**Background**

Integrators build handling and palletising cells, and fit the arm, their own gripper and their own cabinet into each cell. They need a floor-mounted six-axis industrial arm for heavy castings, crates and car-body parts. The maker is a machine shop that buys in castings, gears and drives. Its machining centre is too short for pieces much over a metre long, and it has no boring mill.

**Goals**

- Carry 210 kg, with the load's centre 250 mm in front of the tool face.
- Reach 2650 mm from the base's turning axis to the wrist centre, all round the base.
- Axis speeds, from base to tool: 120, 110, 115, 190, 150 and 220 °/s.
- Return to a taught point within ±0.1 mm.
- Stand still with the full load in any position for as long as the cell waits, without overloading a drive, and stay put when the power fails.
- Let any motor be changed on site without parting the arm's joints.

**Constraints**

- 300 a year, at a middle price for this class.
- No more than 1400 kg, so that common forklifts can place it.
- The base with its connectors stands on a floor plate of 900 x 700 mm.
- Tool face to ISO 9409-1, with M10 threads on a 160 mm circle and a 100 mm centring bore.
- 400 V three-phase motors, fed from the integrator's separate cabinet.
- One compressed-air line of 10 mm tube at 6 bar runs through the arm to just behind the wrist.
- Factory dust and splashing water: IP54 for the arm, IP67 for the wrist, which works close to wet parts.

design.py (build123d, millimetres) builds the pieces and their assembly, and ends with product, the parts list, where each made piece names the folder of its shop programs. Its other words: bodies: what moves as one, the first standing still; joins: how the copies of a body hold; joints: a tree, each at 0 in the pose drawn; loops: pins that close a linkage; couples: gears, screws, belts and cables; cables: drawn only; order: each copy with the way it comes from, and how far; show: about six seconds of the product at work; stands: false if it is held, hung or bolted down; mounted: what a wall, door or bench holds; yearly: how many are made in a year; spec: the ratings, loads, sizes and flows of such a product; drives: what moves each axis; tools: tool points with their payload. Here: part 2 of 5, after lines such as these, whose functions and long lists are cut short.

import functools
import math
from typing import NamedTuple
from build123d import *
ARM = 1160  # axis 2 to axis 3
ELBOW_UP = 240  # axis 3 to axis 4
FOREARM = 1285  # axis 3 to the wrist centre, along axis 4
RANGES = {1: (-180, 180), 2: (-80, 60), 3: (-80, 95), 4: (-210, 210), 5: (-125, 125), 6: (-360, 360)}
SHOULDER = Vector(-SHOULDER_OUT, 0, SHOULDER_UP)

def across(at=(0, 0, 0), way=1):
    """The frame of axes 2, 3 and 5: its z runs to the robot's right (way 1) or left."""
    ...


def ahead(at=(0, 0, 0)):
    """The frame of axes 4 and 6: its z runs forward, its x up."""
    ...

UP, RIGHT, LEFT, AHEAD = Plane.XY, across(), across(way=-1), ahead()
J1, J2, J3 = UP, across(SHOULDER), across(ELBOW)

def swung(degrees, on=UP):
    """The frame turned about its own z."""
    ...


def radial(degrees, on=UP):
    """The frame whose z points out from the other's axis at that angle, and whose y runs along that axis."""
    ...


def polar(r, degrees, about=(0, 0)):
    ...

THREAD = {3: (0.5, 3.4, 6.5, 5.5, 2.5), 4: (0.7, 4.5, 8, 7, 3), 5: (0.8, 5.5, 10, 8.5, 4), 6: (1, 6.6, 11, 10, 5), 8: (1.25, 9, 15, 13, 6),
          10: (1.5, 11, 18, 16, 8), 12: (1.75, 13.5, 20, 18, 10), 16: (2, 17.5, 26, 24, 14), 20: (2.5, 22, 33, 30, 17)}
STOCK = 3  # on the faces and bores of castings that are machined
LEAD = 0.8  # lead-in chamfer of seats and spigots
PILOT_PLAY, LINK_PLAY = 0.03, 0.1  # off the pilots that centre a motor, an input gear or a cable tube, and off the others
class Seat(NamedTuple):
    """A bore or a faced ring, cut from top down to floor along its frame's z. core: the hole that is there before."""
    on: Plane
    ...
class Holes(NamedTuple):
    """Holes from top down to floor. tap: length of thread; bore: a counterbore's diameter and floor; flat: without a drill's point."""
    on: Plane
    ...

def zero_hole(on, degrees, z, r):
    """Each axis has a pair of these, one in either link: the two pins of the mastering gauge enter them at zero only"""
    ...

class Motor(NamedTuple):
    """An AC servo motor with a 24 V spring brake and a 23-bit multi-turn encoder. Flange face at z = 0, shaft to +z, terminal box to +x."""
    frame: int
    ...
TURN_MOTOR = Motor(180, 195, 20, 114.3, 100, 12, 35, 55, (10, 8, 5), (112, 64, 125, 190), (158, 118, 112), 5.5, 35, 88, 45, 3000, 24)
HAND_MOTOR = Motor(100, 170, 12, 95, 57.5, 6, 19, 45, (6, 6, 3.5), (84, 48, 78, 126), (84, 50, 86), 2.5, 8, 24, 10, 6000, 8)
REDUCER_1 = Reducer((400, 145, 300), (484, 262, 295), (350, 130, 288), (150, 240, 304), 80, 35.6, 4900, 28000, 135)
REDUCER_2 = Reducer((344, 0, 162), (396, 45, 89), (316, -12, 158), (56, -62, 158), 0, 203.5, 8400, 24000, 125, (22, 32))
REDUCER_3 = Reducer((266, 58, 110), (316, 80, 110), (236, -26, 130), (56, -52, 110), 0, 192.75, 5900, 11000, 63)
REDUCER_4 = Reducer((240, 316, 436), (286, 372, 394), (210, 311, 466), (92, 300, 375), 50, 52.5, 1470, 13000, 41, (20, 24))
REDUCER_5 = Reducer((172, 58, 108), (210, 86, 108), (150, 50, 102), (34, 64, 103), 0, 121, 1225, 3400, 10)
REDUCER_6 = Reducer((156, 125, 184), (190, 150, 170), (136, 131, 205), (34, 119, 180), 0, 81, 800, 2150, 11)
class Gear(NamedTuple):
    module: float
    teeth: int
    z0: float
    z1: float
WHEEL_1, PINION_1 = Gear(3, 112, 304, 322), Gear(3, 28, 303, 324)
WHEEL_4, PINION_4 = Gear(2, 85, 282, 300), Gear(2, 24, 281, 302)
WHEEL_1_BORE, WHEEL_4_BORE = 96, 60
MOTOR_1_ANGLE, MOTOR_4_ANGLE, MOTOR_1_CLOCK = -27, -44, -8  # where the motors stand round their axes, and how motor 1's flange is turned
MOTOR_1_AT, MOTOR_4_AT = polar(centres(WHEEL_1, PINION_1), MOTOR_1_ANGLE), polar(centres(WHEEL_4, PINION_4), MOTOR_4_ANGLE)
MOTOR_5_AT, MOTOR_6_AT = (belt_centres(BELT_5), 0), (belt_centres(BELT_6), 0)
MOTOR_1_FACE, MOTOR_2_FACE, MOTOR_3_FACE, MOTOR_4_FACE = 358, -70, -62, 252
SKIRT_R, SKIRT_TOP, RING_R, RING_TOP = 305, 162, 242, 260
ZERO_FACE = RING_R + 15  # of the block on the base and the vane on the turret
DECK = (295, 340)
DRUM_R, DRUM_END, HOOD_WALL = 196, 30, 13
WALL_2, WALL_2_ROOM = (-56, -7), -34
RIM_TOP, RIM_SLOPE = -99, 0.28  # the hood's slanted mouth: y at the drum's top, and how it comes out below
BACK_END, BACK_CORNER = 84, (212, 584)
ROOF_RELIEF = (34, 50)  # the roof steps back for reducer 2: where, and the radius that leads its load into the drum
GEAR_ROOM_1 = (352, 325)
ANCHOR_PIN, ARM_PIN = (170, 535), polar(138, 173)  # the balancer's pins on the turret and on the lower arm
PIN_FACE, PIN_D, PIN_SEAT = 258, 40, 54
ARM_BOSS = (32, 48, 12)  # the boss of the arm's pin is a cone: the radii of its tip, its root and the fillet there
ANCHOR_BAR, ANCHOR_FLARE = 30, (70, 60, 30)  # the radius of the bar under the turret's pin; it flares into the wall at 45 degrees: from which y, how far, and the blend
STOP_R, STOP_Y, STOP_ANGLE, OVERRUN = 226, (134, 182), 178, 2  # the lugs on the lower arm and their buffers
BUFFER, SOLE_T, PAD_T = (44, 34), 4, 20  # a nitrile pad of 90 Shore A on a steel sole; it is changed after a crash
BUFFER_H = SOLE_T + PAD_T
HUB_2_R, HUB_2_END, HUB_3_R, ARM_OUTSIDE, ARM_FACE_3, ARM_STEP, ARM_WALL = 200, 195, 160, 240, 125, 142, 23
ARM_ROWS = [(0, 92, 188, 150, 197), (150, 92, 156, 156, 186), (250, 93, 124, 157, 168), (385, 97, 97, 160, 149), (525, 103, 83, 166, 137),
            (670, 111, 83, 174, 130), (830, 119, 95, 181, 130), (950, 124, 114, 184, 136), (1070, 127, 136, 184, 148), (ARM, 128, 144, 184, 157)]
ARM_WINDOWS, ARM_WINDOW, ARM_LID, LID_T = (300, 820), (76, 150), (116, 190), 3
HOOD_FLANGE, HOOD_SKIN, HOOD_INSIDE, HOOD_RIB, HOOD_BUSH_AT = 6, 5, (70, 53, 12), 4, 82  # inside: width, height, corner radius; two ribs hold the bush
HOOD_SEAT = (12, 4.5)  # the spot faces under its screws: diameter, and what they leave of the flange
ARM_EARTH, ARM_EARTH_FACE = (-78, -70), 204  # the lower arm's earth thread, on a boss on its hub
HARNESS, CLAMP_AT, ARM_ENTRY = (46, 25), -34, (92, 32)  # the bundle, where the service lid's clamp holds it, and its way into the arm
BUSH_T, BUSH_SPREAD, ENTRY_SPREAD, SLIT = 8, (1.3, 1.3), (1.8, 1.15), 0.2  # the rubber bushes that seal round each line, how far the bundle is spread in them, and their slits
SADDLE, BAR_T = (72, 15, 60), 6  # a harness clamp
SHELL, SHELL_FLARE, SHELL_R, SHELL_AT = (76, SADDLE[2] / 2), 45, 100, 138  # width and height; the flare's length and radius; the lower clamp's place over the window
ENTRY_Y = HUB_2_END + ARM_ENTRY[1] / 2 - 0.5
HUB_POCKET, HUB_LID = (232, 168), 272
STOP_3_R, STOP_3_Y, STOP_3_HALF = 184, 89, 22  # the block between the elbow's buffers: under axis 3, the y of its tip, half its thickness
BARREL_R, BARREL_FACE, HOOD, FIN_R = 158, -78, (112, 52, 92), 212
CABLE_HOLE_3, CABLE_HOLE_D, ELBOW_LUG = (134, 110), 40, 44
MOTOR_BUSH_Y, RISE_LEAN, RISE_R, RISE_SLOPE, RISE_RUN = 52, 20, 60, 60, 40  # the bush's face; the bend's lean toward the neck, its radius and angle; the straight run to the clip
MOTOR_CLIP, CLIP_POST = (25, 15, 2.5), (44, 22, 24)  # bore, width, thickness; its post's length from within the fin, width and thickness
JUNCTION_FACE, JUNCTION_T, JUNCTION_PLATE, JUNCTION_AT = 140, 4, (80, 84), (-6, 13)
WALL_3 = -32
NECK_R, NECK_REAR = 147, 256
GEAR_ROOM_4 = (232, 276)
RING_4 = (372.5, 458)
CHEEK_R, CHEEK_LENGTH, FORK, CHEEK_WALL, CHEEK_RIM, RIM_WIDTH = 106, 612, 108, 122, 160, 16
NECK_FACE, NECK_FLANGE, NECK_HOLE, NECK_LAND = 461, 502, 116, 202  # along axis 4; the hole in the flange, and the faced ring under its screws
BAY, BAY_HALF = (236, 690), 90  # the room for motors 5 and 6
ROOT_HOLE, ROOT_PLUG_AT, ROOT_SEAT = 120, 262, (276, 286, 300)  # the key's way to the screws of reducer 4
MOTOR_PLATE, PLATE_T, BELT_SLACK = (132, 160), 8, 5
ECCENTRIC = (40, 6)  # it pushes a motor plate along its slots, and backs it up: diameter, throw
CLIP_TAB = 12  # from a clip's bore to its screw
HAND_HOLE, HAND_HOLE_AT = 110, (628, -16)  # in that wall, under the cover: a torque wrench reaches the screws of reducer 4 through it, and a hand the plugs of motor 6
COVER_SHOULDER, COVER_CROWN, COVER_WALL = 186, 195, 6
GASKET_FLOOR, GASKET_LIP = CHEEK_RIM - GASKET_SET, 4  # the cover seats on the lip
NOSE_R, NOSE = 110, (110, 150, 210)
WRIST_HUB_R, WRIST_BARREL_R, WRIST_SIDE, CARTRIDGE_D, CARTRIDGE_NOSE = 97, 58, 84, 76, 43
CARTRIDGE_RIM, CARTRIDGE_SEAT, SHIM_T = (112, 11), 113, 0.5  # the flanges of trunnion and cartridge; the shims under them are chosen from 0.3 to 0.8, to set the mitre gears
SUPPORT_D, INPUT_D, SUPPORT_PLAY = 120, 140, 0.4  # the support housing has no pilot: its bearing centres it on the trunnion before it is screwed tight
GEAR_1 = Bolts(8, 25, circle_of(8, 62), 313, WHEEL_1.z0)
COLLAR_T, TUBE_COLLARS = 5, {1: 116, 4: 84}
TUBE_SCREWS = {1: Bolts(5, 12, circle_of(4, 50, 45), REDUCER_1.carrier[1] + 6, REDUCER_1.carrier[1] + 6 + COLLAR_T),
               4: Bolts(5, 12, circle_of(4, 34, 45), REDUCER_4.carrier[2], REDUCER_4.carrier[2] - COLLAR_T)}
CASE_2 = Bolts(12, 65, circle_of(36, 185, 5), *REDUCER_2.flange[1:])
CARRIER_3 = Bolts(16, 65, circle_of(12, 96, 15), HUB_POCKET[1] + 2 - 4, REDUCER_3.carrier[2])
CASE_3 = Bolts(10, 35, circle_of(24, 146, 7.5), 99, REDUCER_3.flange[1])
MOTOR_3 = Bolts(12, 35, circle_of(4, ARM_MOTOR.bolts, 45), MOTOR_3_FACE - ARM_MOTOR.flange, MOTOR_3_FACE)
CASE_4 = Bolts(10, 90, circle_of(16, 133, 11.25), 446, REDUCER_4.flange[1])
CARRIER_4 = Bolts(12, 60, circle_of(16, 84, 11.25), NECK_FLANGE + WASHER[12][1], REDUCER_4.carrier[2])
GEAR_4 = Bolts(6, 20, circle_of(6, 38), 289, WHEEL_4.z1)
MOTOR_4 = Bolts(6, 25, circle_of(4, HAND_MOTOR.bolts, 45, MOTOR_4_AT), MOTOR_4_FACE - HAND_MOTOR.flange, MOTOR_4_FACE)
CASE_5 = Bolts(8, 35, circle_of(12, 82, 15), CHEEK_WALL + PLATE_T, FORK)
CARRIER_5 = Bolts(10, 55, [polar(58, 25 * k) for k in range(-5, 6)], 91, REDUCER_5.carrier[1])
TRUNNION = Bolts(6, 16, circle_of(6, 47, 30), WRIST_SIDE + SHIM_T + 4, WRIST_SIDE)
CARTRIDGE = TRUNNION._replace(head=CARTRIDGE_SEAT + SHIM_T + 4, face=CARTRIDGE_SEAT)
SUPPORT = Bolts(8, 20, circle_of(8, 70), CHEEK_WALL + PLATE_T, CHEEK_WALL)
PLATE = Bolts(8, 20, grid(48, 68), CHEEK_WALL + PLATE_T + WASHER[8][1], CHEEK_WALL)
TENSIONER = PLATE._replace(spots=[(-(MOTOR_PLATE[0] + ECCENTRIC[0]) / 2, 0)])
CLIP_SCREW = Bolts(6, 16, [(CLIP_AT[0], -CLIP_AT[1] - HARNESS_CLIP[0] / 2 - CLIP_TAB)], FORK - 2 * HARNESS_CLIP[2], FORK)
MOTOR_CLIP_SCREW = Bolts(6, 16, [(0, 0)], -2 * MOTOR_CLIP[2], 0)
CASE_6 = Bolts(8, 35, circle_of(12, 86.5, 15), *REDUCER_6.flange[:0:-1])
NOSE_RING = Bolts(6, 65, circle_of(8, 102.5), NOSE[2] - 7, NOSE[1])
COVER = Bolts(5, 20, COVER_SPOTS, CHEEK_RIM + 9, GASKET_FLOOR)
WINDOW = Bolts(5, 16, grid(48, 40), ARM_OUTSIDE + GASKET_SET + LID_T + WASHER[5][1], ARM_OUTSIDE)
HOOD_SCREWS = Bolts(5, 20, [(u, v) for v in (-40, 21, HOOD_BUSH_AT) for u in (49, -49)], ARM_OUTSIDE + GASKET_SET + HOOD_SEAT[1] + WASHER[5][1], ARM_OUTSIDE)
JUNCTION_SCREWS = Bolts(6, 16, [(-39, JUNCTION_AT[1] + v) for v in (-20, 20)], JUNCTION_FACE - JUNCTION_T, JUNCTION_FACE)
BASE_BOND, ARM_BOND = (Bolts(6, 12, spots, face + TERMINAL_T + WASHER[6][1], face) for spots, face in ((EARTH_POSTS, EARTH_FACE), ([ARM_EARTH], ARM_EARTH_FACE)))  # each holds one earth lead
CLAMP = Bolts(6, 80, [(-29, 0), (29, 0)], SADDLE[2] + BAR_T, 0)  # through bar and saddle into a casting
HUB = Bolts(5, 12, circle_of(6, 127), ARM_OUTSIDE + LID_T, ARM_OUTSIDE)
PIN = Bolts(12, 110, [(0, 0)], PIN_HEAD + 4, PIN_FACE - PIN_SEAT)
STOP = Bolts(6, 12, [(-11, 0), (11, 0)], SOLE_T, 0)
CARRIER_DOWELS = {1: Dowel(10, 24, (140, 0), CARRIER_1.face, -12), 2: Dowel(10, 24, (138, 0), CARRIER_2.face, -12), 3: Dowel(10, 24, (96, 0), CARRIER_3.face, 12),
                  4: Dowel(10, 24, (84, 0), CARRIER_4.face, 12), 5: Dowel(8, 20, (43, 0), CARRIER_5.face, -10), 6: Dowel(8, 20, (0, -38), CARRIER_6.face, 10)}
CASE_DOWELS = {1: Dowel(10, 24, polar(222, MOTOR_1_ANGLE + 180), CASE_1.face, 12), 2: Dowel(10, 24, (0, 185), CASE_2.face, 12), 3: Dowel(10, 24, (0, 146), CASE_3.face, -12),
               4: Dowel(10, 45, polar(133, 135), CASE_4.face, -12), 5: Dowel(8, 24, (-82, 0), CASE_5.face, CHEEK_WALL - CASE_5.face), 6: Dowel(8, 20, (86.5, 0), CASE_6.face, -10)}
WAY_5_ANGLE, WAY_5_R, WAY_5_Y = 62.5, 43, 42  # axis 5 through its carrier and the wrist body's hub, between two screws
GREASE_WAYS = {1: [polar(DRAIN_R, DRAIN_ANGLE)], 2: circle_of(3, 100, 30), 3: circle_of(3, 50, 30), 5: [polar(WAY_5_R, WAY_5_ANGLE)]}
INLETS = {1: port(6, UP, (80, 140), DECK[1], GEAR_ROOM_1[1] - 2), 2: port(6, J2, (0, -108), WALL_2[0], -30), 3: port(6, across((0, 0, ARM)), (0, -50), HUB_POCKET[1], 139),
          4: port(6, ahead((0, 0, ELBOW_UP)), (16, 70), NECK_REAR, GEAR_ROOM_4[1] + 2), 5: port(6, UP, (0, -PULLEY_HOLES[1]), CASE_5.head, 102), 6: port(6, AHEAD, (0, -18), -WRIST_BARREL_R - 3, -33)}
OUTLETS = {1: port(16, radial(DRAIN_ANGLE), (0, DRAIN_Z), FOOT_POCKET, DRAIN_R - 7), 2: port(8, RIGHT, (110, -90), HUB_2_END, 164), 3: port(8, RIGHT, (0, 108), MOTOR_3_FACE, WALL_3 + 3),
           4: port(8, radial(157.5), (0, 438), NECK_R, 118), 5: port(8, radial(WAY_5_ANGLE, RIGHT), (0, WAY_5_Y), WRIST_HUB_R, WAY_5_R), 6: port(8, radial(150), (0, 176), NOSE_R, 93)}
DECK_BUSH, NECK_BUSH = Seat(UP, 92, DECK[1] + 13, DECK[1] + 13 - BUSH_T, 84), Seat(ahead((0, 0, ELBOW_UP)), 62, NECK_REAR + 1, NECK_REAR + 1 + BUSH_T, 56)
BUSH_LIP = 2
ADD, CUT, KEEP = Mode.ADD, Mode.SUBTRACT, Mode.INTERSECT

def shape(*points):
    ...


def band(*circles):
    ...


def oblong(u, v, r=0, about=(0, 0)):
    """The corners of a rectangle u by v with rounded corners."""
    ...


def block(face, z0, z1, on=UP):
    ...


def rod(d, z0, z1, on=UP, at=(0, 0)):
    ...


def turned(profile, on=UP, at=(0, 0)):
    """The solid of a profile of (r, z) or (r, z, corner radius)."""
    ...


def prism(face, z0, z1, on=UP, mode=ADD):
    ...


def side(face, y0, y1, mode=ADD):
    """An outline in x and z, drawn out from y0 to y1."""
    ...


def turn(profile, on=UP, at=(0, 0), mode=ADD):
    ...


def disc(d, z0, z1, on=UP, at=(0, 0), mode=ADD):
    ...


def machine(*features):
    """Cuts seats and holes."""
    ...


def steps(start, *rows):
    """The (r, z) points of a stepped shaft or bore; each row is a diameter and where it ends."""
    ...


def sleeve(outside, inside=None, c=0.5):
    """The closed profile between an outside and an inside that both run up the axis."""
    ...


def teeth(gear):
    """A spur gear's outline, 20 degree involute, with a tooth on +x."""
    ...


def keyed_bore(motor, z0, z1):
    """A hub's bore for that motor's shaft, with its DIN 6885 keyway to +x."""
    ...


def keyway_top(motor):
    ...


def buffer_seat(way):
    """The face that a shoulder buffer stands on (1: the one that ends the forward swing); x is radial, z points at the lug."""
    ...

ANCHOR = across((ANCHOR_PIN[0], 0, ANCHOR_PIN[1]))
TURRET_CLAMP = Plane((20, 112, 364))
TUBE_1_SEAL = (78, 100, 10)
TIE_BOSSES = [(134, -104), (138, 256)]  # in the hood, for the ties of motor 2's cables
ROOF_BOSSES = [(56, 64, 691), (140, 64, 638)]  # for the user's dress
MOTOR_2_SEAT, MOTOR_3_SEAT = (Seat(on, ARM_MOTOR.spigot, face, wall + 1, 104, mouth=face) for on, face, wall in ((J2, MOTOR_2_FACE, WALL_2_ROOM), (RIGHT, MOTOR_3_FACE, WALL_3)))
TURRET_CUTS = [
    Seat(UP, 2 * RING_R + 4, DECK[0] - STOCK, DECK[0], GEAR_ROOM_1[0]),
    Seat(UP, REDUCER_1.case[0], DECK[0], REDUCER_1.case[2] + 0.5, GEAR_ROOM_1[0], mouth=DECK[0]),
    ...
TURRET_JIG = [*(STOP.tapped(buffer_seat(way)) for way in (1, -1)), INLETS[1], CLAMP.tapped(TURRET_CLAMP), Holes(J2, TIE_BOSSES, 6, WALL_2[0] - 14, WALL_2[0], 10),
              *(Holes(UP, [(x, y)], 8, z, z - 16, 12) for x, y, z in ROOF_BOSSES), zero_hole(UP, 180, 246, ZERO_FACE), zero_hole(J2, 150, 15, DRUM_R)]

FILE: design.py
@functools.cache
def turret_casting():
    drum, top = (SHOULDER.X, SHOULDER.Z), SHOULDER.Z + DRUM_R
    hood = lambda t, floor: band((*drum, DRUM_R - t), (-92, floor + 136 - t, 136 - t), (66 - t, floor, 0), (-112, 562, 162 - t))
    roof = lambda t, floor: band((*drum, DRUM_R - 0.5 - t), (-40, floor, 0), (BACK_CORNER[0] - t, floor, 0), (BACK_CORNER[0] - 20 - t, BACK_CORNER[1] - 12 - t, 20))
    with BuildPart() as back:  # the roof over the cable way
        side(roof(0, DECK[1] - 5), -84, BACK_END)
        prism(shape((-130, -84), (10, -84, 60), (66, -56, 30), (67, -14, 30), (150, 42, 40), (BACK_CORNER[0] + 1, 42), (BACK_CORNER[0] + 1, BACK_END + 1), (-130, BACK_END + 1)), 300, 900, mode=KEEP)
    with BuildPart() as mouth:  # the room round motor 2
        side(hood(HOOD_WALL, DECK[1]), -260, WALL_2[0])
        prism(shape((-420, -270), (54, -270), (54, -140, 130), (-36, WALL_2[0] + 1), (-420, WALL_2[0] + 1)), 300, 900, mode=KEEP)
        fillet([e for e in mouth.faces().sort_by(Axis.Z)[0].edges() if e.center().X > -90 and e.center().Y > -250], 8)
    with BuildPart() as way:
        side(roof(16, DECK[1]), -42, BACK_END + 10)
        side(hood(HOOD_WALL + 1, DECK[1]), -112, -41)
        prism(shape((-52, -42), (-32, -42), (44, -108, 4), (50, -108), (51, -6, 30), (142, 57, 40), (196, 57), (196, 100), (-52, 100)), 300, 900, mode=KEEP)
        disc(2 * DRUM_R - 2, -120, 100, J2, mode=CUT)
        start, run, blend = ANCHOR_FLARE
        turn([(0, start - run), (ANCHOR_BAR + run, start - run), (ANCHOR_BAR, start, blend), (ANCHOR_BAR, 100), (0, 100)], ANCHOR, mode=CUT)
    with BuildPart() as turret:
        turn([(0, DECK[0] - STOCK), (RING_R, DECK[0] - STOCK), (RING_R, 470), (RING_R - 22, 470), (RING_R - 22, DECK[1], 8), (0, DECK[1])])
        prism(shape((-72, -300), (300, -300), (300, 300), (-300, 300), (-300, DRUM_END), (-72, DRUM_END)), DECK[1], 480, mode=CUT)
        add(block(hood(0, DECK[1] - 14), -WALL_2[1], 260, Plane.XZ) & turned([(0, 300), (RING_R - 1, 300), (RING_R - 1, 326), (470, 520), (470, 900), (0, 900)]))
        disc(2 * DRUM_R, WALL_2[1], DRUM_END, J2)
        add(back.part)
        add([mouth.part, way.part], mode=CUT)
        rim = lambda z: RIM_TOP - RIM_SLOPE * (top - z)
        prism(shape((rim(top + 20), top + 20), (-300, top + 20), (-300, DECK[1]), (rim(DECK[1]), DECK[1])), -420, 100, Plane.YZ, CUT)
        turn([(0, WALL_2[1]), (REDUCER_2.case[0] / 2 + 5, WALL_2[1], 4), (REDUCER_2.case[0] / 2 + 5, DRUM_END), (HUB_2_R + 5, DRUM_END), (HUB_2_R + 5, 100), (0, 100)], J2, mode=CUT)
        prism(shape(*oblong(190, 190, 30)), MOTOR_2_FACE - STOCK, WALL_2[0], J2)
        turn([(0, -80), (52, -80), (52, WALL_2_ROOM), (116, WALL_2_ROOM, 4), (117, 0), (0, 0)], J2, mode=CUT)
        prism(shape((-120, DRUM_END), (ROOF_RELIEF[0], DRUM_END, ROOF_RELIEF[1]), (ROOF_RELIEF[0], 100), (-120, 100)), 660, 800, mode=CUT)
        side(shape(*oblong(52, 130, 25, (0, 586))), -135, WALL_2[0] - 0.5, CUT)  # cable holes to motors 2 and 1
        prism(shape(*oblong(52, 48, 20, (8, 404))), 45, 150, Plane.YZ, CUT)
        prism(shape(*oblong(184, 184, 32)), DECK[0] + 1, MOTOR_1_FACE + STOCK, Plane(Pos(*MOTOR_1_AT) * Rot(0, 0, MOTOR_1_CLOCK + 45)))  # pad of motor 1
        fillet(turret.edges(Select.NEW), 3)
        for a, out in ((-108, 30), (-60, 56), (122, 30)):  # lugs on the rim, and how far they stand out
            with BuildPart() as lug:
                prism(shape(*oblong(out + 26, 48, 0, (RING_R + (out - 26) / 2, 0))), DECK[0] + 1, DECK[1] - 4, swung(a))
                fillet(lug.edges(), 5)
        prism(shape(*oblong(12, 60, 4, (6 - ZERO_FACE, 0))), 222, 322)  # zero vane of axis 1
        prism(shape(*oblong(30, 60, 4, (-RING_R, 0))), DECK[0] + 1, 322)
        # the balancer's bracket, and the saddle of the two buffers
        prism(band((232, 200, 26), (84, 196, 20), (205, 70, 22)), DECK[0] + 8, DECK[1])
        fillet(turret.edges(Select.NEW), 5)
        side(shape((196, DECK[1] - 1), (232, DECK[1] - 1), (206, ANCHOR_PIN[1] - 20), (ANCHOR_PIN[0], ANCHOR_PIN[1] - 20)), 60, 200)
        side(shape((72, DECK[1] - 1), (250, DECK[1] - 1), (ANCHOR_PIN[0] + 30, ANCHOR_PIN[1] + 8), (ANCHOR_PIN[0] - 30, ANCHOR_PIN[1] + 8)), 180, 212)
        turn([(0, 50), (ANCHOR_BAR, 50), (32, 160, 30), (40, 180, 30), (40, PIN_FACE + STOCK), (0, PIN_FACE + STOCK)], ANCHOR)
        seat = lambda way, r: tuple(buffer_seat(way).from_local_coords((r, 0)))[::2]
        side(shape((-238, 316, 6), (-150, 316), (-92, 330), (*seat(-1, 23), 3), (*seat(-1, -20), 3), (-163, 396, 120), (*seat(1, -20), 3), seat(1, 23), (-238, 350, 6)), STOP_Y[0] - 2, STOP_Y[1] + 4)
        fillet(turret.edges(Select.NEW), 4)
        prism(shape(*oblong(SADDLE[0] + 4, SADDLE[1] + 7, 6)), -28, 0, TURRET_CLAMP)
        for x, y, z in ROOF_BOSSES:
            turn([(0, z - 20), (13, z - 20), (12, z, 3), (0, z)], UP, (x, y))
        for spot in TIE_BOSSES:
            disc(18, WALL_2[0] - 14, WALL_2[0] + 1, J2, spot)
        # the gear room under the deck, and the collar of the harness's bush
        disc(DECK_BUSH.d + 18, DECK[1] - 1, DECK_BUSH.top + 5)
        turn([(0, 280), (GEAR_ROOM_1[0] / 2, 280), (GEAR_ROOM_1[0] / 2, GEAR_ROOM_1[1], 2), (0, GEAR_ROOM_1[1])], mode=CUT)
        disc(DECK_BUSH.core, GEAR_ROOM_1[1], DECK_BUSH.top, mode=CUT)
        disc(DECK_BUSH.d - 2 * BUSH_LIP, DECK_BUSH.top - 1, DECK_BUSH.top + 6, mode=CUT)
        disc(104, REDUCER_1.case[2], 370, at=MOTOR_1_AT, mode=CUT)
    return turret.part


def make_turret():
    with BuildPart() as turret:
        add(turret_casting())
        machine(*TURRET_CUTS, *TURRET_JIG, MOTOR_2_SEAT, DECK_BUSH)
    return turret.part


# ---------------------------------------------------------------- lower arm
ARM_TOP, ARM_PIN_ON = across((0, 0, ARM)), across((ARM_PIN[0], 0, ARM_PIN[1]))
WINDOWS = [across((0, 0, z)) for z in ARM_WINDOWS]
HOOD_ON = swung(180, WINDOWS[1])  # its y points up
ARM_SHELL = Plane(HOOD_ON.location * Pos(0, SHELL_AT, ARM_OUTSIDE))
SHELL_LENGTH = SADDLE[1] + SHELL_FLARE
# the faced pads of the service lid, and of the hood with the clamp over it: frame, width, from, to
ARM_PADS = [(WINDOWS[0], ARM_LID[0], -ARM_LID[1] / 2, ARM_LID[1] / 2), (HOOD_ON, ARM_LID[0], -ARM_LID[1] / 2, SHELL_AT + SADDLE[1] / 2 + SHELL_FLARE)]
ELBOW_STOPS = [Plane((s * STOP_3_HALF, STOP_3_Y + BUFFER[1] / 2, ARM - STOP_3_R), (0, 0, 1), (s, 0, 0)) for s in (1, -1)]
ARM_JIG = [*(STOP.tapped(on) for on in ELBOW_STOPS), zero_hole(RIGHT, 150, 104, HUB_2_R), zero_hole(ARM_TOP, 180, 200, HUB_3_R), CLAMP.tapped(ARM_SHELL), OUTLETS[2], INLETS[3]]
PILOT_2_END = 122  # beyond it, the room of reducer 2 is cast wider
ARM_CUTS = [
    Seat(RIGHT, 2 * HUB_2_R + 6, REDUCER_2.flange[2] - STOCK, REDUCER_2.flange[2], 330),
    Seat(RIGHT, REDUCER_2.case[0], REDUCER_2.flange[2], PILOT_2_END, 330, mouth=REDUCER_2.flange[2]),
    CASE_2.tapped(RIGHT),
    CASE_DOWELS[2].pressed(RIGHT),
    Seat(ARM_TOP, 300, ARM_FACE_3 - STOCK, ARM_FACE_3, 134),
    Seat(ARM_TOP, REDUCER_3.carrier[0], ARM_FACE_3 - STOCK, REDUCER_3.carrier[2], 130, mouth=ARM_FACE_3),
    Seat(ARM_TOP, HUB_LID + 26, ARM_OUTSIDE + STOCK, ARM_OUTSIDE, HUB_POCKET[0] - 2),
    CARRIER_3.clear(ARM_TOP, HUB_POCKET[1]),
    CARRIER_DOWELS[3].pressed(ARM_TOP),
    HUB.tapped(ARM_TOP),
    WINDOW.tapped(WINDOWS[0]),
    HOOD_SCREWS.tapped(HOOD_ON),
    Seat(RIGHT, 26, ARM_EARTH_FACE + STOCK, ARM_EARTH_FACE, 5, ARM_EARTH),
    ARM_BOND.tapped(RIGHT),
    Seat(ARM_PIN_ON, 100, PIN_FACE + STOCK, PIN_FACE),
    Seat(ARM_PIN_ON, PIN_D, PIN_FACE, PIN_FACE - PIN_SEAT, mouth=PIN_FACE),
    PIN.tapped(ARM_PIN_ON),
]


def hood_edge(grow=0):
    u, v = ARM_LID[0] / 2 + grow, ARM_LID[1] / 2 + grow
    return [(u, -v, 48 + grow), (u, v, 8 + grow), (-u, v, 8 + grow), (-u, -v, 48 + grow)]


def arm_section(row, wall=0):
    z, face, narrow, edge, wide = row
    back = ARM_OUTSIDE - 2 - wall
    half = [(narrow - 0.45 * wall, face + wall), (wide - wall, edge + 0.4 * wall), (wide - wall, back - 14), (wide - wall - 14, back)]
    return Pos(0, 0, z) * shape(*half, *((-x, y) for x, y in half[::-1]))


@functools.cache
def arm_casting():
    with BuildPart() as room:
        loft([arm_section(row, ARM_WALL) for row in ARM_ROWS])
        disc(2 * HUB_2_R - 4, 0, 300, RIGHT, mode=CUT)
        disc(2 * HUB_3_R - 30, 0, 300, ARM_TOP, mode=CUT)
        side(shape(*oblong(500, 2 * (ARM_STEP + ARM_WALL))), HUB_2_END - ARM_WALL, 300, CUT)
    with BuildPart() as arm:
        loft([arm_section(row) for row in ARM_ROWS])
        side(shape(*oblong(500, 2 * ARM_STEP)), HUB_2_END - 1, 300, CUT)
        turn([(0, REDUCER_2.flange[2] - STOCK), (HUB_2_R, REDUCER_2.flange[2] - STOCK), (HUB_2_R, HUB_2_END, 14), (0, HUB_2_END)], RIGHT)
        turn([(0, ARM_FACE_3 - STOCK), (146, ARM_FACE_3 - STOCK), (HUB_3_R, 180), (HUB_3_R, ARM_OUTSIDE - 16), (HUB_3_R - 18, ARM_OUTSIDE + STOCK), (0, ARM_OUTSIDE + STOCK)], ARM_TOP)
        for s in (1, -1):  # stop lugs
            lug = [polar(150, STOP_ANGLE), (*polar(STOP_R + 6, STOP_ANGLE), 6), (*polar(STOP_R + 10, STOP_ANGLE - 15), 40), (-118, 290), (-100, 180)]
            side(shape(*((s * p[0], *p[1:]) for p in lug)), STOP_Y[0] - 12, STOP_Y[1] - 14)
            fillet(arm.edges(Select.NEW), 5)
        tip, root, blend = ARM_BOSS
        turn([(0, HUB_2_END - 1), (root, HUB_2_END - 1), (tip, PIN_FACE - 6), (tip, PIN_FACE + STOCK), (0, PIN_FACE + STOCK)], ARM_PIN_ON)
        fillet(arm.edges(Select.NEW), blend)
        side(shape(*oblong(54, 50, 4, (0, 222))), 88, 100)  # zero pad of axis 2, with its notch
        side(shape((-3, HUB_2_R + 2), (3, HUB_2_R + 2), (3, 250), (-3, 250)), 80, 91, CUT)
        turn([(0, HUB_2_END - 1), (10, HUB_2_END - 1), (9, ARM_EARTH_FACE + STOCK), (0, ARM_EARTH_FACE + STOCK)], RIGHT, ARM_EARTH)
        side(shape(*oblong(2 * STOP_3_HALF, BUFFER[0] + 2, 1, (0, ARM - STOP_3_R))), STOP_3_Y, 135)
        for on, edge in ((WINDOWS[0], oblong(ARM_LID[0] + 4, ARM_LID[1] + 4, 50)), (HOOD_ON, hood_edge(2)), (HOOD_ON, oblong(SHELL[0] + 4, SHELL_LENGTH + 4, 5, (0, SHELL_AT + SHELL_FLARE / 2)))):
            prism(shape(*edge), ARM_OUTSIDE - 8, ARM_OUTSIDE + STOCK, on)
        add(room.part, mode=CUT)
        for on in WINDOWS:
            prism(shape(*oblong(*ARM_WINDOW, 36)), 200, 250, on, CUT)
        prism(shape(*oblong(*ARM_ENTRY, 8, (0, ENTRY_Y))), ARM_STEP - 10, ARM_WINDOWS[0], mode=CUT)  # the harness comes in under the step
        prism(shape(*oblong(ARM_ENTRY[0], ARM_ENTRY[1] + 20, 8, (0, ENTRY_Y - 10))), ARM_STEP + 34, ARM_WINDOWS[0], mode=CUT)
        turn([(0, 80), (168, 80), (168, PILOT_2_END - 8), (175, PILOT_2_END - 1), (175, HUB_2_END - 28, 12), (0, HUB_2_END - 28)], RIGHT, mode=CUT)
        turn([(0, HUB_POCKET[1]), (HUB_POCKET[0] / 2 - 2, HUB_POCKET[1], 6), (HUB_POCKET[0] / 2, 250), (0, 250)], ARM_TOP, mode=CUT)
        turn([(0, 110), (70, 110), (66, 142, 6), (0, 142)], ARM_TOP, mode=CUT)
    return arm.part


def make_lower_arm():
    with BuildPart() as arm:
        add(arm_casting())
        for on, width, v0, v1 in ARM_PADS:
            prism(shape(*oblong(width + 10, v1 - v0 + 10, 0, (0, (v0 + v1) / 2))), ARM_OUTSIDE, ARM_OUTSIDE + 5, on, CUT)
        machine(*ARM_CUTS, *ARM_JIG)
    return arm.part


# ---------------------------------------------------------------- elbow housing
NECK = ahead((0, 0, ELBOW_UP))
TUBE_4_SEAL = (48, 72, 8)
ELBOW_SHELL = Plane((-10, 85, 214), (1, -1, 0), (0, 0, 1))
# the middle of motor 3's lines in their clip, with x along them, and the face of the clip's post
RISE = Plane((CABLE_HOLE_3[0], MOTOR_BUSH_Y, CABLE_HOLE_3[1]), (0, 1, 0), Vector(-1, 0, 0).rotate(Axis.Y, -RISE_LEAN))
RISE_END = Plane(RISE.location * Pos(0, -RISE_R) * Rot(0, 0, -RISE_SLOPE) * Pos(RISE_RUN, RISE_R))
CLIP_POST_ON = Plane(RISE_END.from_local_coords((0, -MOTOR_CLIP[0] / 2 - CLIP_TAB, MOTOR_CLIP[0] / 2 + MOTOR_CLIP[2])), RISE.x_dir, RISE.z_dir)
TOP_PAD, TOP_STRIP, NECK_MARK = (335, NECK_R + 3), (58, 168), 354
PAD_BOSSES, STRIP_BOSSES = [(-TOP_PAD[0], y) for y in (63, -63)], [(TOP_STRIP[0], y) for y in (50, -38)]
REDUCER_3_SEAT = Seat(RIGHT, REDUCER_3.case[0], REDUCER_3.flange[1], REDUCER_3.case[1] - 2, 260, mouth=REDUCER_3.flange[1])
ELBOW_CUTS = [
    Seat(RIGHT, 2 * BARREL_R + 2, REDUCER_3.flange[1] + STOCK, REDUCER_3.flange[1], 260),
    REDUCER_3_SEAT,
    CASE_3.tapped(RIGHT),
    CASE_DOWELS[3].pressed(RIGHT),
    Seat(RIGHT, 250, MOTOR_3_FACE - STOCK, MOTOR_3_FACE, 104),
    MOTOR_3.tapped(RIGHT),
    Seat(NECK, 2 * NECK_R + 8, REDUCER_4.flange[1] + STOCK, REDUCER_4.flange[1], GEAR_ROOM_4[0]),
    Seat(NECK, REDUCER_4.case[0], REDUCER_4.flange[1], REDUCER_4.case[1] - 2, GEAR_ROOM_4[0], mouth=REDUCER_4.flange[1]),
    Seat(NECK, TUBE_4_SEAL[1], GEAR_ROOM_4[1], GEAR_ROOM_4[1] - TUBE_4_SEAL[2], 56, mouth=GEAR_ROOM_4[1]),
    CASE_4.tapped(NECK),
    CASE_DOWELS[4].pressed(NECK),
    Seat(NECK, 146, MOTOR_4_FACE - STOCK, MOTOR_4_FACE, 76, MOTOR_4_AT),
    Seat(NECK, HAND_MOTOR.spigot, MOTOR_4_FACE, MOTOR_4_FACE + 5, 76, MOTOR_4_AT, MOTOR_4_FACE),
    MOTOR_4.tapped(NECK),
    OUTLETS[3],
    INLETS[4],
]
ELBOW_JIG = [
    CLAMP.tapped(ELBOW_SHELL),
    MOTOR_CLIP_SCREW.tapped(CLIP_POST_ON),
    JUNCTION_SCREWS.tapped(NECK),
    zero_hole(RIGHT, 180, 0, BARREL_R),
    zero_hole(NECK, -90, NECK_MARK, NECK_R - 3),
    Holes(UP, PAD_BOSSES, 8, ELBOW_UP + TOP_PAD[1], ELBOW_UP + TOP_PAD[1] - 16, 12),  # for the user's valves and dress
    Holes(UP, STRIP_BOSSES, 8, TOP_STRIP[1], TOP_STRIP[1] - 16, 12),
]


def elbow_flanks(wall=0):
    """What lies beyond the floor under motor 4, and beyond the two sides that sweep from the barrel out to the neck."""
    toward_neck = Plane(Rot(0, -128, 0))
    far = REDUCER_3.flange[1] - 2
    floor = shape((-NECK_REAR - wall, 212 - wall, 36), (0, 164 - wall, 900), (150, 142 - wall), (300, 142 - wall), (300, 500), (-NECK_REAR - wall, 500))
    left = shape((-300, BARREL_FACE + wall), (108, BARREL_FACE + wall, 250), (408, BARREL_FACE - 120 + wall), (408, -300), (-300, -300))
    right = shape((-300, far - wall), (214, far - wall, 60), (364, far + 120 - wall), (364, 300), (-300, 300))
    return [block(floor, -200, 200, Plane.XZ), block(left, -400, 400, toward_neck), block(right, -400, 400, toward_neck)]

@functools.cache
def elbow_casting():
    front, far = REDUCER_4.flange[1] + STOCK, REDUCER_3.flange[1]
    with BuildPart() as room:
        disc(2 * NECK_R - 36, 0, NECK_REAR + 2, NECK)
        disc(2 * BARREL_R - 24, -200, 200, RIGHT, mode=CUT)
        add(elbow_flanks(18), mode=CUT)
        side(band((-150, 138, 20), (-222, 150, 20)), 0, 160)  # the core's way out
    with BuildPart() as elbow:
        disc(2 * BARREL_R, -230, 230, RIGHT)
        disc(2 * NECK_R, -230, front, NECK)
        fillet(elbow.edges(Select.NEW), 42)
        side(shape((70, 0), (300, 0), (300, 300), (70, 300)), -240, 240, CUT)
        side(band((0, 0, BARREL_R), HOOD), -100, 100)
        add(elbow_flanks(), mode=CUT)
        side(shape((158, 12, 5), (*polar(HOOD[2] - 14, -16, HOOD), 5), (*polar(HOOD[2] - 10, 16, HOOD), 60), (*polar(HOOD[2] - 14, 40, HOOD), 5), (140, 82, 5), (153, 50, 150)), MOTOR_3_FACE - 4, far + 10, CUT)  # the hollow hood
        turn([(0, far - 4), (BARREL_R - 1, far - 4), (BARREL_R - 1, far + STOCK), (0, far + STOCK)], RIGHT)
        side(shape(polar(140, 130), polar(FIN_R, 108), (*polar(FIN_R + 38, 70), 170), (*polar(FIN_R, 32), 40), polar(140, 10)), 62, far - 3)  # the harness lies behind this fin
        prism(shape(*oblong(108, 108, 12, MOTOR_4_AT)), MOTOR_4_FACE - STOCK, 318, NECK)
        fillet(elbow.edges(Select.NEW), 6)
        for spot in PAD_BOSSES:  # two ribs, with a blended boss at each end
            disc(26, ELBOW_UP + 110, ELBOW_UP + TOP_PAD[1], at=spot)
            fillet(elbow.edges(Select.NEW), 4)
        for spot in STRIP_BOSSES:
            turn([(0, 144), (22, 144), (13, 158, 10), (13, TOP_STRIP[1], 2), (0, TOP_STRIP[1])], UP, spot)
        for bosses, z0, z1 in ((PAD_BOSSES, ELBOW_UP + 110, ELBOW_UP + TOP_PAD[1]), (STRIP_BOSSES, 140, TOP_STRIP[1])):
            prism(band(*((*spot, 9) for spot in bosses)), z0, z1 - 1)
        # the posts of motor 3's clip and of the harness's clamp on the fin, and the lug of the junction plate
        prism(shape(*oblong(*CLIP_POST[:2], 6, ((CLIP_POST[1] - CLIP_POST[0]) / 2, 0))), 0, CLIP_POST[2], CLIP_POST_ON)
        fillet(elbow.edges(Select.NEW), 3)
        prism(shape(*oblong(SHELL[0] + 6, 2 * SHELL_LENGTH)), 0, 40, ELBOW_SHELL, CUT)
        prism(shape(*oblong(SHELL[0] + 4, 30, 6)), -28, 0, ELBOW_SHELL)
        prism(shape(*oblong(18, 30, 6, (SHELL[0] / 2 - 7, 0))), -60, -27, ELBOW_SHELL)
        prism(shape(*oblong(26, 60, 6, (JUNCTION_SCREWS.spots[0][0] - 5, JUNCTION_AT[1]))), JUNCTION_FACE, JUNCTION_FACE + 22, NECK)
        for a, s, heel in ((270 + RANGES[3][0] - OVERRUN, -1, 50), (270 + RANGES[3][1] + OVERRUN, 1, 0)):  # stop lugs
            on, face, tip = Plane(Plane.XZ.location * Rot(0, 0, a)), STOP_3_HALF + BUFFER_H, STOP_3_R + BUFFER[0] / 2
            lug = [(tip, s * face, 4), (tip - 6, s * (face + ELBOW_LUG), 8)]
            taper = block(shape((110, 20), (152, 20), (tip + 1, 66), (tip + 1, far), (110, far)), -150, 150, Plane(on.origin, on.x_dir, on.y_dir))
            add(block(shape((120, s * face), *lug, (120, s * (face + ELBOW_LUG + heel))), -20, -far + 1, on) & taper)
            prism(shape((156, s * face), *lug, (146, s * (face + ELBOW_LUG))), -far + 1, -118, on)
        with BuildPart(mode=CUT) as recess:  # round motor 3
            side(band((0, 0, BARREL_R - 17), (*HOOD[:2], HOOD[2] - 13)), -200, MOTOR_3_FACE - STOCK)
            fillet(recess.faces().sort_by(Axis.Y)[-1].edges(), 8)
        side(shape(*oblong(12, 28, 3, (-NECK_MARK, ELBOW_UP))), -NECK_R - 5, -NECK_R + 3, CUT)  # zero mark of axis 4
        # inside: the rooms of reducers 3 and 4, the hollow between them, and the collar of the harness's bush
        disc(NECK_BUSH.d + 8, NECK_BUSH.top - 6, NECK_REAR + 1, NECK)
        turn([(0, -70), (52, -70), (52, WALL_3), (131, WALL_3, 8), (131, 48), (130, 54), (130, 90), (0, 90)], RIGHT, mode=CUT)
        turn([(0, 200), (28, 200), (28, GEAR_ROOM_4[1]), (GEAR_ROOM_4[0] / 2, GEAR_ROOM_4[1], 4), (GEAR_ROOM_4[0] / 2, 380), (0, 380)], NECK, mode=CUT)
        disc(NECK_BUSH.d - 2 * BUSH_LIP, 200, NECK_BUSH.top + 1, NECK, mode=CUT)
        turn([(0, 240), (38, 240), (38, 275), (32, 281), (32, 308, 5), (0, 308)], NECK, MOTOR_4_AT, CUT)
        add(room.part, mode=CUT)
        disc(CABLE_HOLE_D, -90, 120, RIGHT, (CABLE_HOLE_3[0], -CABLE_HOLE_3[1]), CUT)  # motor 3's cables pass here
    return elbow.part


def make_elbow_housing():
    with BuildPart() as elbow:
        add(elbow_casting())
        machine(*ELBOW_CUTS, *ELBOW_JIG, MOTOR_3_SEAT, NECK_BUSH)
    return elbow.part


# ---------------------------------------------------------------- forearm
NECK_END = ahead((FOREARM, 0, 0))
STRIPS, STRIP_TOP = (330, 590), 118
CHEEK = lambda inset: band((CHEEK_LENGTH, 0, CHEEK_R - inset), (0, 0, CHEEK_R - inset))
MOTOR_5_ON, MOTOR_6_ON = across((MOTOR_5_AT[0], 0, 0)), across((MOTOR_6_AT[0], 0, 0), -1)
FOREARM_CUTS = [
    Seat(NECK_END, 2 * NECK_R + 8, NECK_FACE - STOCK, NECK_FACE, NECK_HOLE - 8),
    Seat(NECK_END, REDUCER_4.carrier[0], NECK_FACE - STOCK, REDUCER_4.carrier[2], NECK_HOLE - 8, mouth=NECK_FACE),
    Seat(NECK_END, NECK_HOLE, REDUCER_4.carrier[2], NECK_FLANGE + STOCK + 1, NECK_HOLE - 8),
    CARRIER_DOWELS[4].pressed(NECK_END),
    Holes(NECK_END, CARRIER_4.spots, THREAD[12][1], CARRIER_4.face, NECK_FLANGE + STOCK, through=True),
    Seat(RIGHT, 180, CHEEK_WALL + STOCK, CHEEK_WALL, INPUT_D - 7),
    Seat(RIGHT, INPUT_D, CHEEK_WALL, FORK - STOCK - 1, INPUT_D - 7, mouth=CHEEK_WALL),
    CASE_5._replace(head=CHEEK_WALL).clear(RIGHT, floor=FORK - STOCK),
    Holes(RIGHT, [CASE_DOWELS[5].spot], CASE_DOWELS[5].d, CHEEK_WALL, FORK - STOCK, ream=True, through=True),
    Seat(LEFT, 164, CHEEK_WALL + STOCK, CHEEK_WALL, 112),
    Seat(LEFT, SUPPORT_D, CHEEK_WALL, FORK - 1, 112, mouth=CHEEK_WALL),
    SUPPORT.tapped(LEFT, FORK),
    *(bolts.tapped(on, FORK) for on in (MOTOR_5_ON, MOTOR_6_ON) for bolts in (PLATE, TENSIONER)),
    *(Seat(on, ECCENTRIC[0] + 2 * ECCENTRIC[1] + 2, CHEEK_WALL + STOCK, CHEEK_WALL, 9, TENSIONER.spots[0]) for on in (MOTOR_5_ON, MOTOR_6_ON)),
    CLIP_SCREW._replace(head=CHEEK_RIM, face=CHEEK_WALL + STOCK).tapped(RIGHT, FORK),
    *(COVER.tapped(on) for on in (RIGHT, LEFT)),
]
FOREARM_JIG = [
    Holes(UP, [(x, y) for x in STRIPS for y in (30, -30)], 8, STRIP_TOP, STRIP_TOP - 16, 12),  # for the user's valves and dress
    zero_hole(NECK_END, -90, NECK_FACE + 10, NECK_R - 3),
    zero_hole(RIGHT, 90, -140, CHEEK_R),
]
BACK_FACES = [Seat(NECK_END, NECK_LAND, NECK_FLANGE + STOCK + 1, NECK_FLANGE, NECK_HOLE), Seat(RIGHT, 2 * CHEEK_R + 8, FORK - STOCK - 1, FORK, INPUT_D)]
CLIP_122 = (114, 2.5, 2.7, 125)  # light snap ring for a bore: inside, thickness, groove width, groove diameter
# The root's mouth is wider than the plug's O-ring, which so passes the circlip's groove untouched; behind the groove a cone of 18 degrees leads it into the bore
ROOT_BORE = Seat(AHEAD, ROOT_HOLE, -ROOT_SEAT[0], -ROOT_SEAT[2], ROOT_HOLE - 2 * STOCK)
ROOT_MOUTH, ROOT_LEAD = Seat(AHEAD, ROOT_HOLE + 2, -ROOT_SEAT[0], -ROOT_SEAT[1], ROOT_HOLE), 3
ROOT_CONE = [(ROOT_MOUTH.d / 2, ROOT_MOUTH.floor), (ROOT_HOLE / 2, ROOT_MOUTH.floor - ROOT_LEAD)]
ROOT_GROOVE = Seat(AHEAD, CLIP_122[3], -ROOT_SEAT[1], CLIP_122[2] - ROOT_SEAT[1], ROOT_MOUTH.d)
PLATE_LAND = (MOTOR_PLATE[0] + 2 * BELT_SLACK + 6, MOTOR_PLATE[1] + 6, 10)


def scoops(wall=0):
    """Above and below, behind the fork: they let the nose swing back."""
    return [rod(d + 2 * wall, -120, 260, Plane((x, 0, 0), (0, 1, 0), (0.54, 0, s * 0.84))) & block(shape(*oblong(800, 300)), 0, s * 200) for s in (1, -1) for d, x in ((2 * NOSE_R + 2, 78), (172, 136))]


@functools.cache
def forearm_casting():
    rear = FOREARM - NECK_FACE + STOCK
    neck = Plane.YZ
    with BuildPart() as bay:
        prism(shape(*oblong(2 * FORK, 2 * BAY_HALF, 10)), *BAY, neck)
        side(CHEEK(13), -200, 200, KEEP)
        add(scoops(14), mode=CUT)
        disc(ROOT_HOLE + 24, 200, ROOT_SEAT[2] + 6, neck, mode=CUT)
    with BuildPart() as forearm:
        side(CHEEK(0), -CHEEK_RIM - STOCK - 20, CHEEK_RIM + STOCK + 20)
        turn([(0, rear), (NECK_R, rear), (NECK_R, rear - 26, 150), (CHEEK_R - 10, rear - 202), (0, rear - 202)], swung(-90, neck))
        fillet(forearm.edges(Select.NEW), 40)
        for s in (1, -1):
            side(CHEEK(-60), s * (CHEEK_RIM + STOCK), s * 200, CUT)
        for x in STRIPS:
            prism(shape(*oblong(30, 166, 7, (x, 0))), CHEEK_R - 4, STRIP_TOP)
            fillet(forearm.edges(Select.NEW), 3)
        # the fork
        side(shape((-130, -130), (205, -130), (130, 0, 100), (205, 130), (-130, 130)), -NOSE_R - 2, NOSE_R + 2, CUT)
        add(scoops(), mode=CUT)
        fillet(forearm.edges(Select.NEW), 4)
        disc(2 * CHEEK_R - 2, FORK - STOCK, CHEEK_WALL, RIGHT)
        disc(2 * CHEEK_R - 36, FORK, CHEEK_WALL, LEFT)
        prism(shape(*oblong(8, 28, 3, (-122, 0))), -CHEEK_R - 5, -CHEEK_R + 3, neck, CUT)  # zero marks of axes 5 and 4
        side(shape(*oblong(12, 28, 3, (rear - 13, 0))), -NECK_R - 5, -NECK_R + 3, CUT)
        # inside: belt rooms, motor bay and the hollow neck
        for s in (1, -1):
            side(CHEEK(RIM_WIDTH), s * (CHEEK_WALL + STOCK), s * 170, CUT)
        add(bay.part, mode=CUT)
        turn([(0, 600), (85, 600), (NECK_R - 24, FOREARM - NECK_FLANGE - STOCK, 10), (0, FOREARM - NECK_FLANGE - STOCK)], neck, mode=CUT)
        turn([(0, 200), (ROOT_HOLE / 2 + 2, 200), (ROOT_HOLE / 2 + 2, ROOT_SEAT[0]), (ROOT_HOLE / 2 - STOCK, ROOT_SEAT[0] + 8), (ROOT_HOLE / 2 - STOCK, 330), (0, 330)], neck, mode=CUT)
        disc(NECK_HOLE - 2 * STOCK, rear - 60, rear + 1, neck, mode=CUT)
        disc(INPUT_D - 2 * STOCK, 100, 130, RIGHT, mode=CUT)
        disc(SUPPORT_D - 2 * STOCK, 100, 130, LEFT, mode=CUT)
        disc(HAND_HOLE, FORK - 12, 130, RIGHT, HAND_HOLE_AT, CUT)
        for on in (MOTOR_5_ON, MOTOR_6_ON):
            prism(shape(*oblong(154, 112, 8, (17, 0))), FORK - 12, 130, on, CUT)
    return forearm.part


def make_forearm():
    with BuildPart() as forearm:
        add(forearm_casting())
        for s in (1, -1):
            side(CHEEK(-20), s * CHEEK_RIM, s * 170, CUT)
            side(CHEEK(GASKET_LIP), s * GASKET_FLOOR, s * 170, CUT)
        for on in (MOTOR_5_ON, MOTOR_6_ON):
            prism(shape(*oblong(*PLATE_LAND)), CHEEK_WALL, CHEEK_WALL + 5, on, CUT)
        machine(*FOREARM_CUTS, *FOREARM_JIG, *BACK_FACES, ROOT_BORE, ROOT_MOUTH, ROOT_GROOVE)
        turn([*ROOT_CONE, *((0, z) for _, z in ROOT_CONE[::-1])], AHEAD, mode=CUT)
    return forearm.part


# ---------------------------------------------------------------- side covers
COVER_FACE, COVER_STOCK = CHEEK_RIM, 2


def cover_cuts(on):
    return [COVER.clear(on, COVER_CROWN, COVER_FACE)]


def cover_level(y):
    return Plane.XZ.offset(y).location


@functools.cache
def cover_room():
    """The room for the belt"""
    with BuildPart() as room:
        loft([cover_level(COVER_FACE - COVER_STOCK) * CHEEK(RIM_WIDTH), cover_level(COVER_SHOULDER - COVER_WALL) * CHEEK(RIM_WIDTH + 2)], ruled=True)
        fillet(room.faces().sort_by(Axis.Y)[0].edges(), 8)
        loft([cover_level(y) * band((CHEEK_LENGTH + 8, 0, r), (40, -2, r - 6)) for y, r in ((COVER_SHOULDER - COVER_WALL - 1, 69), (COVER_CROWN - COVER_WALL, 60))], ruled=True)
    return room.part


@functools.cache
def cover_casting():
    """The left cover; the right one is its mirror image."""
    panel = lambda t: shape((-66 - 2.2 * t, -66 - 0.4 * t, 12), (CHEEK_LENGTH + 74 + 0.5 * t, -66 - 0.4 * t, 64 + 0.6 * t), (CHEEK_LENGTH + 74 + 0.5 * t, 68 + 0.8 * t, 64 + 0.6 * t), (-14 - t, 52 + 1.6 * t, 120))
    with BuildPart() as cover:
        loft([cover_level(COVER_FACE - COVER_STOCK) * CHEEK(0), cover_level(COVER_SHOULDER) * CHEEK(1)], ruled=True)
        fillet(cover.faces().sort_by(Axis.Y)[0].edges(), 17)
        add(Solid.make_loft([(cover_level(y) * panel(t)).outer_wire() for y, t in ((COVER_SHOULDER - 7, 21), (COVER_CROWN, 0))], ruled=True) & block(CHEEK(9), 170, 200, Plane.XZ))
        add(cover_room(), mode=CUT)
    return cover.part


def make_left_cover():
    with BuildPart() as cover:
        add(cover_casting())
        side(CHEEK(-3), -COVER_FACE, -150, CUT)
        machine(*cover_cuts(LEFT))
    return cover.part


def make_right_cover():
    with BuildPart() as cover:
        add(mirror(make_left_cover(), Plane.XZ, mode=Mode.PRIVATE))
    return cover.part


# ---------------------------------------------------------------- wrist body
REDUCER_6_SEAT = Seat(AHEAD, REDUCER_6.case[0], NOSE[1], REDUCER_6.case[1] - 0.2, 68, mouth=NOSE[1])
WRIST_CUTS = [
    Seat(AHEAD, 2 * NOSE_R + 8, NOSE[1] + STOCK, NOSE[1], 148),
    REDUCER_6_SEAT,
    Seat(AHEAD, CARTRIDGE_RIM[0] + 1, REDUCER_6.case[1], CARTRIDGE_SEAT, 68),
    Seat(AHEAD, CARTRIDGE_D, CARTRIDGE_SEAT, CARTRIDGE_NOSE - 2, 68, mouth=CARTRIDGE_SEAT),
    CARTRIDGE.tapped(AHEAD),
    CASE_6.tapped(AHEAD),
    CASE_DOWELS[6].pressed(AHEAD),
    NOSE_RING.tapped(AHEAD),
    Seat(RIGHT, REDUCER_5.carrier[0], 55, REDUCER_5.carrier[1], mouth=55),
    CARRIER_5.tapped(RIGHT),
    CARRIER_DOWELS[5].pressed(RIGHT),
    Holes(RIGHT, GREASE_WAYS[5], 8, CARRIER_5.face, WAY_5_Y - 4, flat=True),
    Seat(LEFT, 2 * WRIST_BARREL_R + 8, WRIST_SIDE + STOCK, WRIST_SIDE, 68),
    Seat(LEFT, CARTRIDGE_D, WRIST_SIDE, CARTRIDGE_NOSE - 2, 68, mouth=WRIST_SIDE),
    TRUNNION.tapped(LEFT),
]
NOSE_MARK, NOSE_ZERO = 132, 126
WRIST_JIG = [INLETS[6], OUTLETS[5], zero_hole(AHEAD, 180, NOSE_ZERO, NOSE_R), zero_hole(AHEAD, 0, NOSE_ZERO, NOSE_R - 3)]


@functools.cache
def wrist_casting():
    with BuildPart() as wrist:
        side(band((0, 0, WRIST_HUB_R), (-NOSE[0] - 10, 92, 1), (-NOSE[0] - 10, -92, 1)), 20, REDUCER_5.flange[1] - 2)
        add(rod(2 * NOSE_R - 2, -100, 200, AHEAD) + rod(2 * WRIST_HUB_R + 1, 0, 100, RIGHT), mode=KEEP)
        side(band((0, 0, 76), (-NOSE[0] + 16, 0, 2)), 10, 26, CUT)
        turn([(0, -27), (WRIST_BARREL_R + 2, -27), (WRIST_BARREL_R, WRIST_SIDE + STOCK), (0, WRIST_SIDE + STOCK)], LEFT)
        fillet(wrist.edges(Select.NEW), 6)
        turn([(0, 0), (WRIST_BARREL_R - 4, 0), (WRIST_BARREL_R, NOSE[0], 24), (NOSE_R, NOSE[0], 5), (NOSE_R, NOSE[1] + STOCK), (0, NOSE[1] + STOCK)], AHEAD)
        fillet(wrist.edges(Select.NEW), 3)
        prism(shape(*oblong(22, 26, 10, INLETS[6].spots[0])), -WRIST_BARREL_R - 3, -40, AHEAD)  # boss of the grease nipple
        for a in (0, -90):  # zero marks of axes 6 and 5
            prism(shape(*oblong(14, 24, 3, (0, NOSE_MARK))), NOSE_R - 3, NOSE_R + 5, radial(a, AHEAD), CUT)
        # inside: the cup round reducer 5, the room of the mitre gears and the well of reducer 6
        turn([(0, 55), (REDUCER_5.case[0] / 2 + 2, 55, 2), (REDUCER_5.case[0] / 2 + 3, 90), (0, 90)], RIGHT, mode=CUT)
        turn([(0, -36), (35, -36, 2), (35, 90), (0, 90)], LEFT, mode=CUT)
        turn([(0, 0), (34.5, 0), (35, 128), (75, 128), (75, 160), (0, 160)], AHEAD, mode=CUT)
    return wrist.part


def make_wrist_body():
    with BuildPart() as wrist:
        add(wrist_casting())
        machine(*WRIST_CUTS, *WRIST_JIG)
    return wrist.part


# ---------------------------------------------------------------- the hood on the arm's upper window
HOOD_HOLES = HOOD_SCREWS._replace(head=0, face=HOOD_FLANGE).clear()
HOOD_SEATS = Holes(UP, HOOD_SCREWS.spots, HOOD_SEAT[0], HOOD_FLANGE, HOOD_SEAT[1], flat=True)


def hood_arch(grow=0, floor=0):
    """Across the hood: its inside."""
    (width, height, r) = HOOD_INSIDE
    return [(width / 2 + grow, floor), (width / 2 + grow, height + grow, r + grow), (-width / 2 - grow, height + grow, r + grow), (-width / 2 - grow, floor)]


def hood_body(grow, floor):
    foot, end, top = -ARM_WINDOW[1] / 2 + 5 - 2 * grow, ARM_LID[1] / 2, HOOD_INSIDE[1] + grow + 1
    return block(shape(*hood_arch(grow, floor)), -end, end, Plane.XZ) & block(shape((foot, floor), (end, floor), (end, top), (24 - grow, top, 60), (foot, 0)), -60, 60, Plane.YZ)


@functools.cache
def hood_casting():
    with BuildPart() as hood:
        prism(shape(*hood_edge()), -COVER_STOCK, HOOD_FLANGE)
        add(hood_body(HOOD_SKIN, -1))
        add(hood_body(0, -5), mode=CUT)
        rib = shape(*hood_arch(1, -COVER_STOCK)) - shape(*hood_arch(-HOOD_RIB, -5))
        for s in (1, -1):
            side(rib, HOOD_BUSH_AT + s * BUSH_T / 2, HOOD_BUSH_AT + s * (BUSH_T / 2 + HOOD_SKIN))
    return hood.part


def make_window_lid():
    with BuildPart() as hood:
        add(hood_casting())
        prism(shape(*hood_edge(2)), -5, 0, mode=CUT)
        machine(HOOD_HOLES, HOOD_SEATS)
    return hood.part


# ================================================================ gears, and turned, laser-cut and moulded pieces
def wheel_section(gear, bore):
    tip = gear.module * (gear.teeth + 2)
    return sleeve(steps(gear.z0, (tip, gear.z1)), steps(gear.z0, (bore, gear.z1)), LEAD)


GEAR_1_HOLES, GEAR_4_HOLES = GEAR_1.clear(UP, WHEEL_1.z1), GEAR_4.clear(UP, WHEEL_4.z0)


def centre_gear(gear, bore, holes):
    with BuildPart() as wheel:
        turn(wheel_section(gear, bore))
        prism(teeth(gear), gear.z0, gear.z1, mode=KEEP)
        machine(holes)
    return wheel.part


def make_centre_gear_1():
    return centre_gear(WHEEL_1, WHEEL_1_BORE, GEAR_1_HOLES)


def make_centre_gear_4():
    return centre_gear(WHEEL_4, WHEEL_4_BORE, GEAR_4_HOLES)


class Pinion(NamedTuple):
    """A motor's pinion, measured from the motor's face; a set screw in its hub bears on the key."""
    gear: Gear
    motor: Motor
    hub: float
    start: float
    screw: int

    @property
    def section(self):
        tip = self.gear.module * (self.gear.teeth + 2)
        return sleeve(steps(self.start, (self.hub, self.gear.z0), (tip, self.gear.z1)), steps(self.start, (self.motor.shaft, self.gear.z1)))

    @property
    def hole(self):
        return Holes(Plane.YZ, [(0, self.start + 12)], self.screw, self.hub / 2, keyway_top(self.motor) - 1, self.hub / 2 - keyway_top(self.motor) + 1, through=True)

    @property
    def screw_place(self):
        return Plane.YZ.location * Pos(0, self.start + 12, keyway_top(self.motor) - 0.3 + self.screw)


TURN_PINION = Pinion(PINION_1._replace(z0=MOTOR_1_FACE - PINION_1.z1, z1=MOTOR_1_FACE - PINION_1.z0), TURN_MOTOR, 60, 6, 8)
ROLL_PINION = Pinion(PINION_4._replace(z0=PINION_4.z0 - MOTOR_4_FACE, z1=PINION_4.z1 - MOTOR_4_FACE), HAND_MOTOR, 38, 6, 5)


def pinion(p):
    with BuildPart() as gear:
        turn(p.section)
        add(block(teeth(p.gear), p.gear.z0, p.gear.z1) + rod(p.hub + 1, 0, p.gear.z0), mode=KEEP)
        keyed_bore(p.motor, 0, p.gear.z1)
        machine(p.hole)
    return gear.part


def make_pinion_1():
    return pinion(TURN_PINION)


def make_pinion_4():
    return pinion(ROLL_PINION)


def lathe_piece(section, *cuts):
    with BuildPart() as piece:
        turn(section)
        machine(*cuts)
    return piece.part


# cable tubes: each slides into its hollow carrier, and its collar is screwed down on an O-ring
(TUBE_1_D, TUBE_1_BORE), (TUBE_4_D, TUBE_4_BORE) = (REDUCER_1.hollow - PILOT_PLAY, 70), (REDUCER_4.hollow - PILOT_PLAY, 42)
# Each is thinner beyond its pilot, so that the seal's track goes through the carrier untouched
TUBE_1_STEP, TUBE_4_STEP, TUBE_4_END = REDUCER_1.input[1], REDUCER_4.input[2], NECK_BUSH.floor + 1.5
TUBE_1 = sleeve(steps(TUBE_SCREWS[1].head, (TUBE_COLLARS[1], TUBE_SCREWS[1].face), (TUBE_1_D, TUBE_1_STEP), (TUBE_1_SEAL[0], DECK[1] + 2)),
                steps(TUBE_SCREWS[1].head, (TUBE_1_BORE, DECK[1] + 2)), 1)
TUBE_4 = sleeve(steps(TUBE_4_END, (TUBE_4_SEAL[0], TUBE_4_STEP), (TUBE_4_D, TUBE_SCREWS[4].face), (TUBE_COLLARS[4], TUBE_SCREWS[4].head)),
                steps(TUBE_4_END, (TUBE_4_BORE, TUBE_SCREWS[4].head)), 1)


def make_cable_tube_1():
    return lathe_piece(TUBE_1, TUBE_SCREWS[1].clear())


def make_cable_tube_4():
    return lathe_piece(TUBE_4, TUBE_SCREWS[4].clear())


SEAL_4, SEAL_6 = (210, 240, 12), (150, 180, 12)
ROLL_RING = sleeve(steps(RING_4[0], (2 * NECK_R, RING_4[1])),
                   steps(RING_4[0], (REDUCER_4.flange[0] + 0.1, REDUCER_4.flange[2]), (REDUCER_4.case[0] + 2, RING_4[1] - SEAL_4[2] - 3), (SEAL_4[1] - 10, RING_4[1] - SEAL_4[2]), (SEAL_4[1], RING_4[1])), LEAD)
ROLL_RING_HOLES = CASE_4.clear(UP, RING_4[1], REDUCER_4.flange[2])
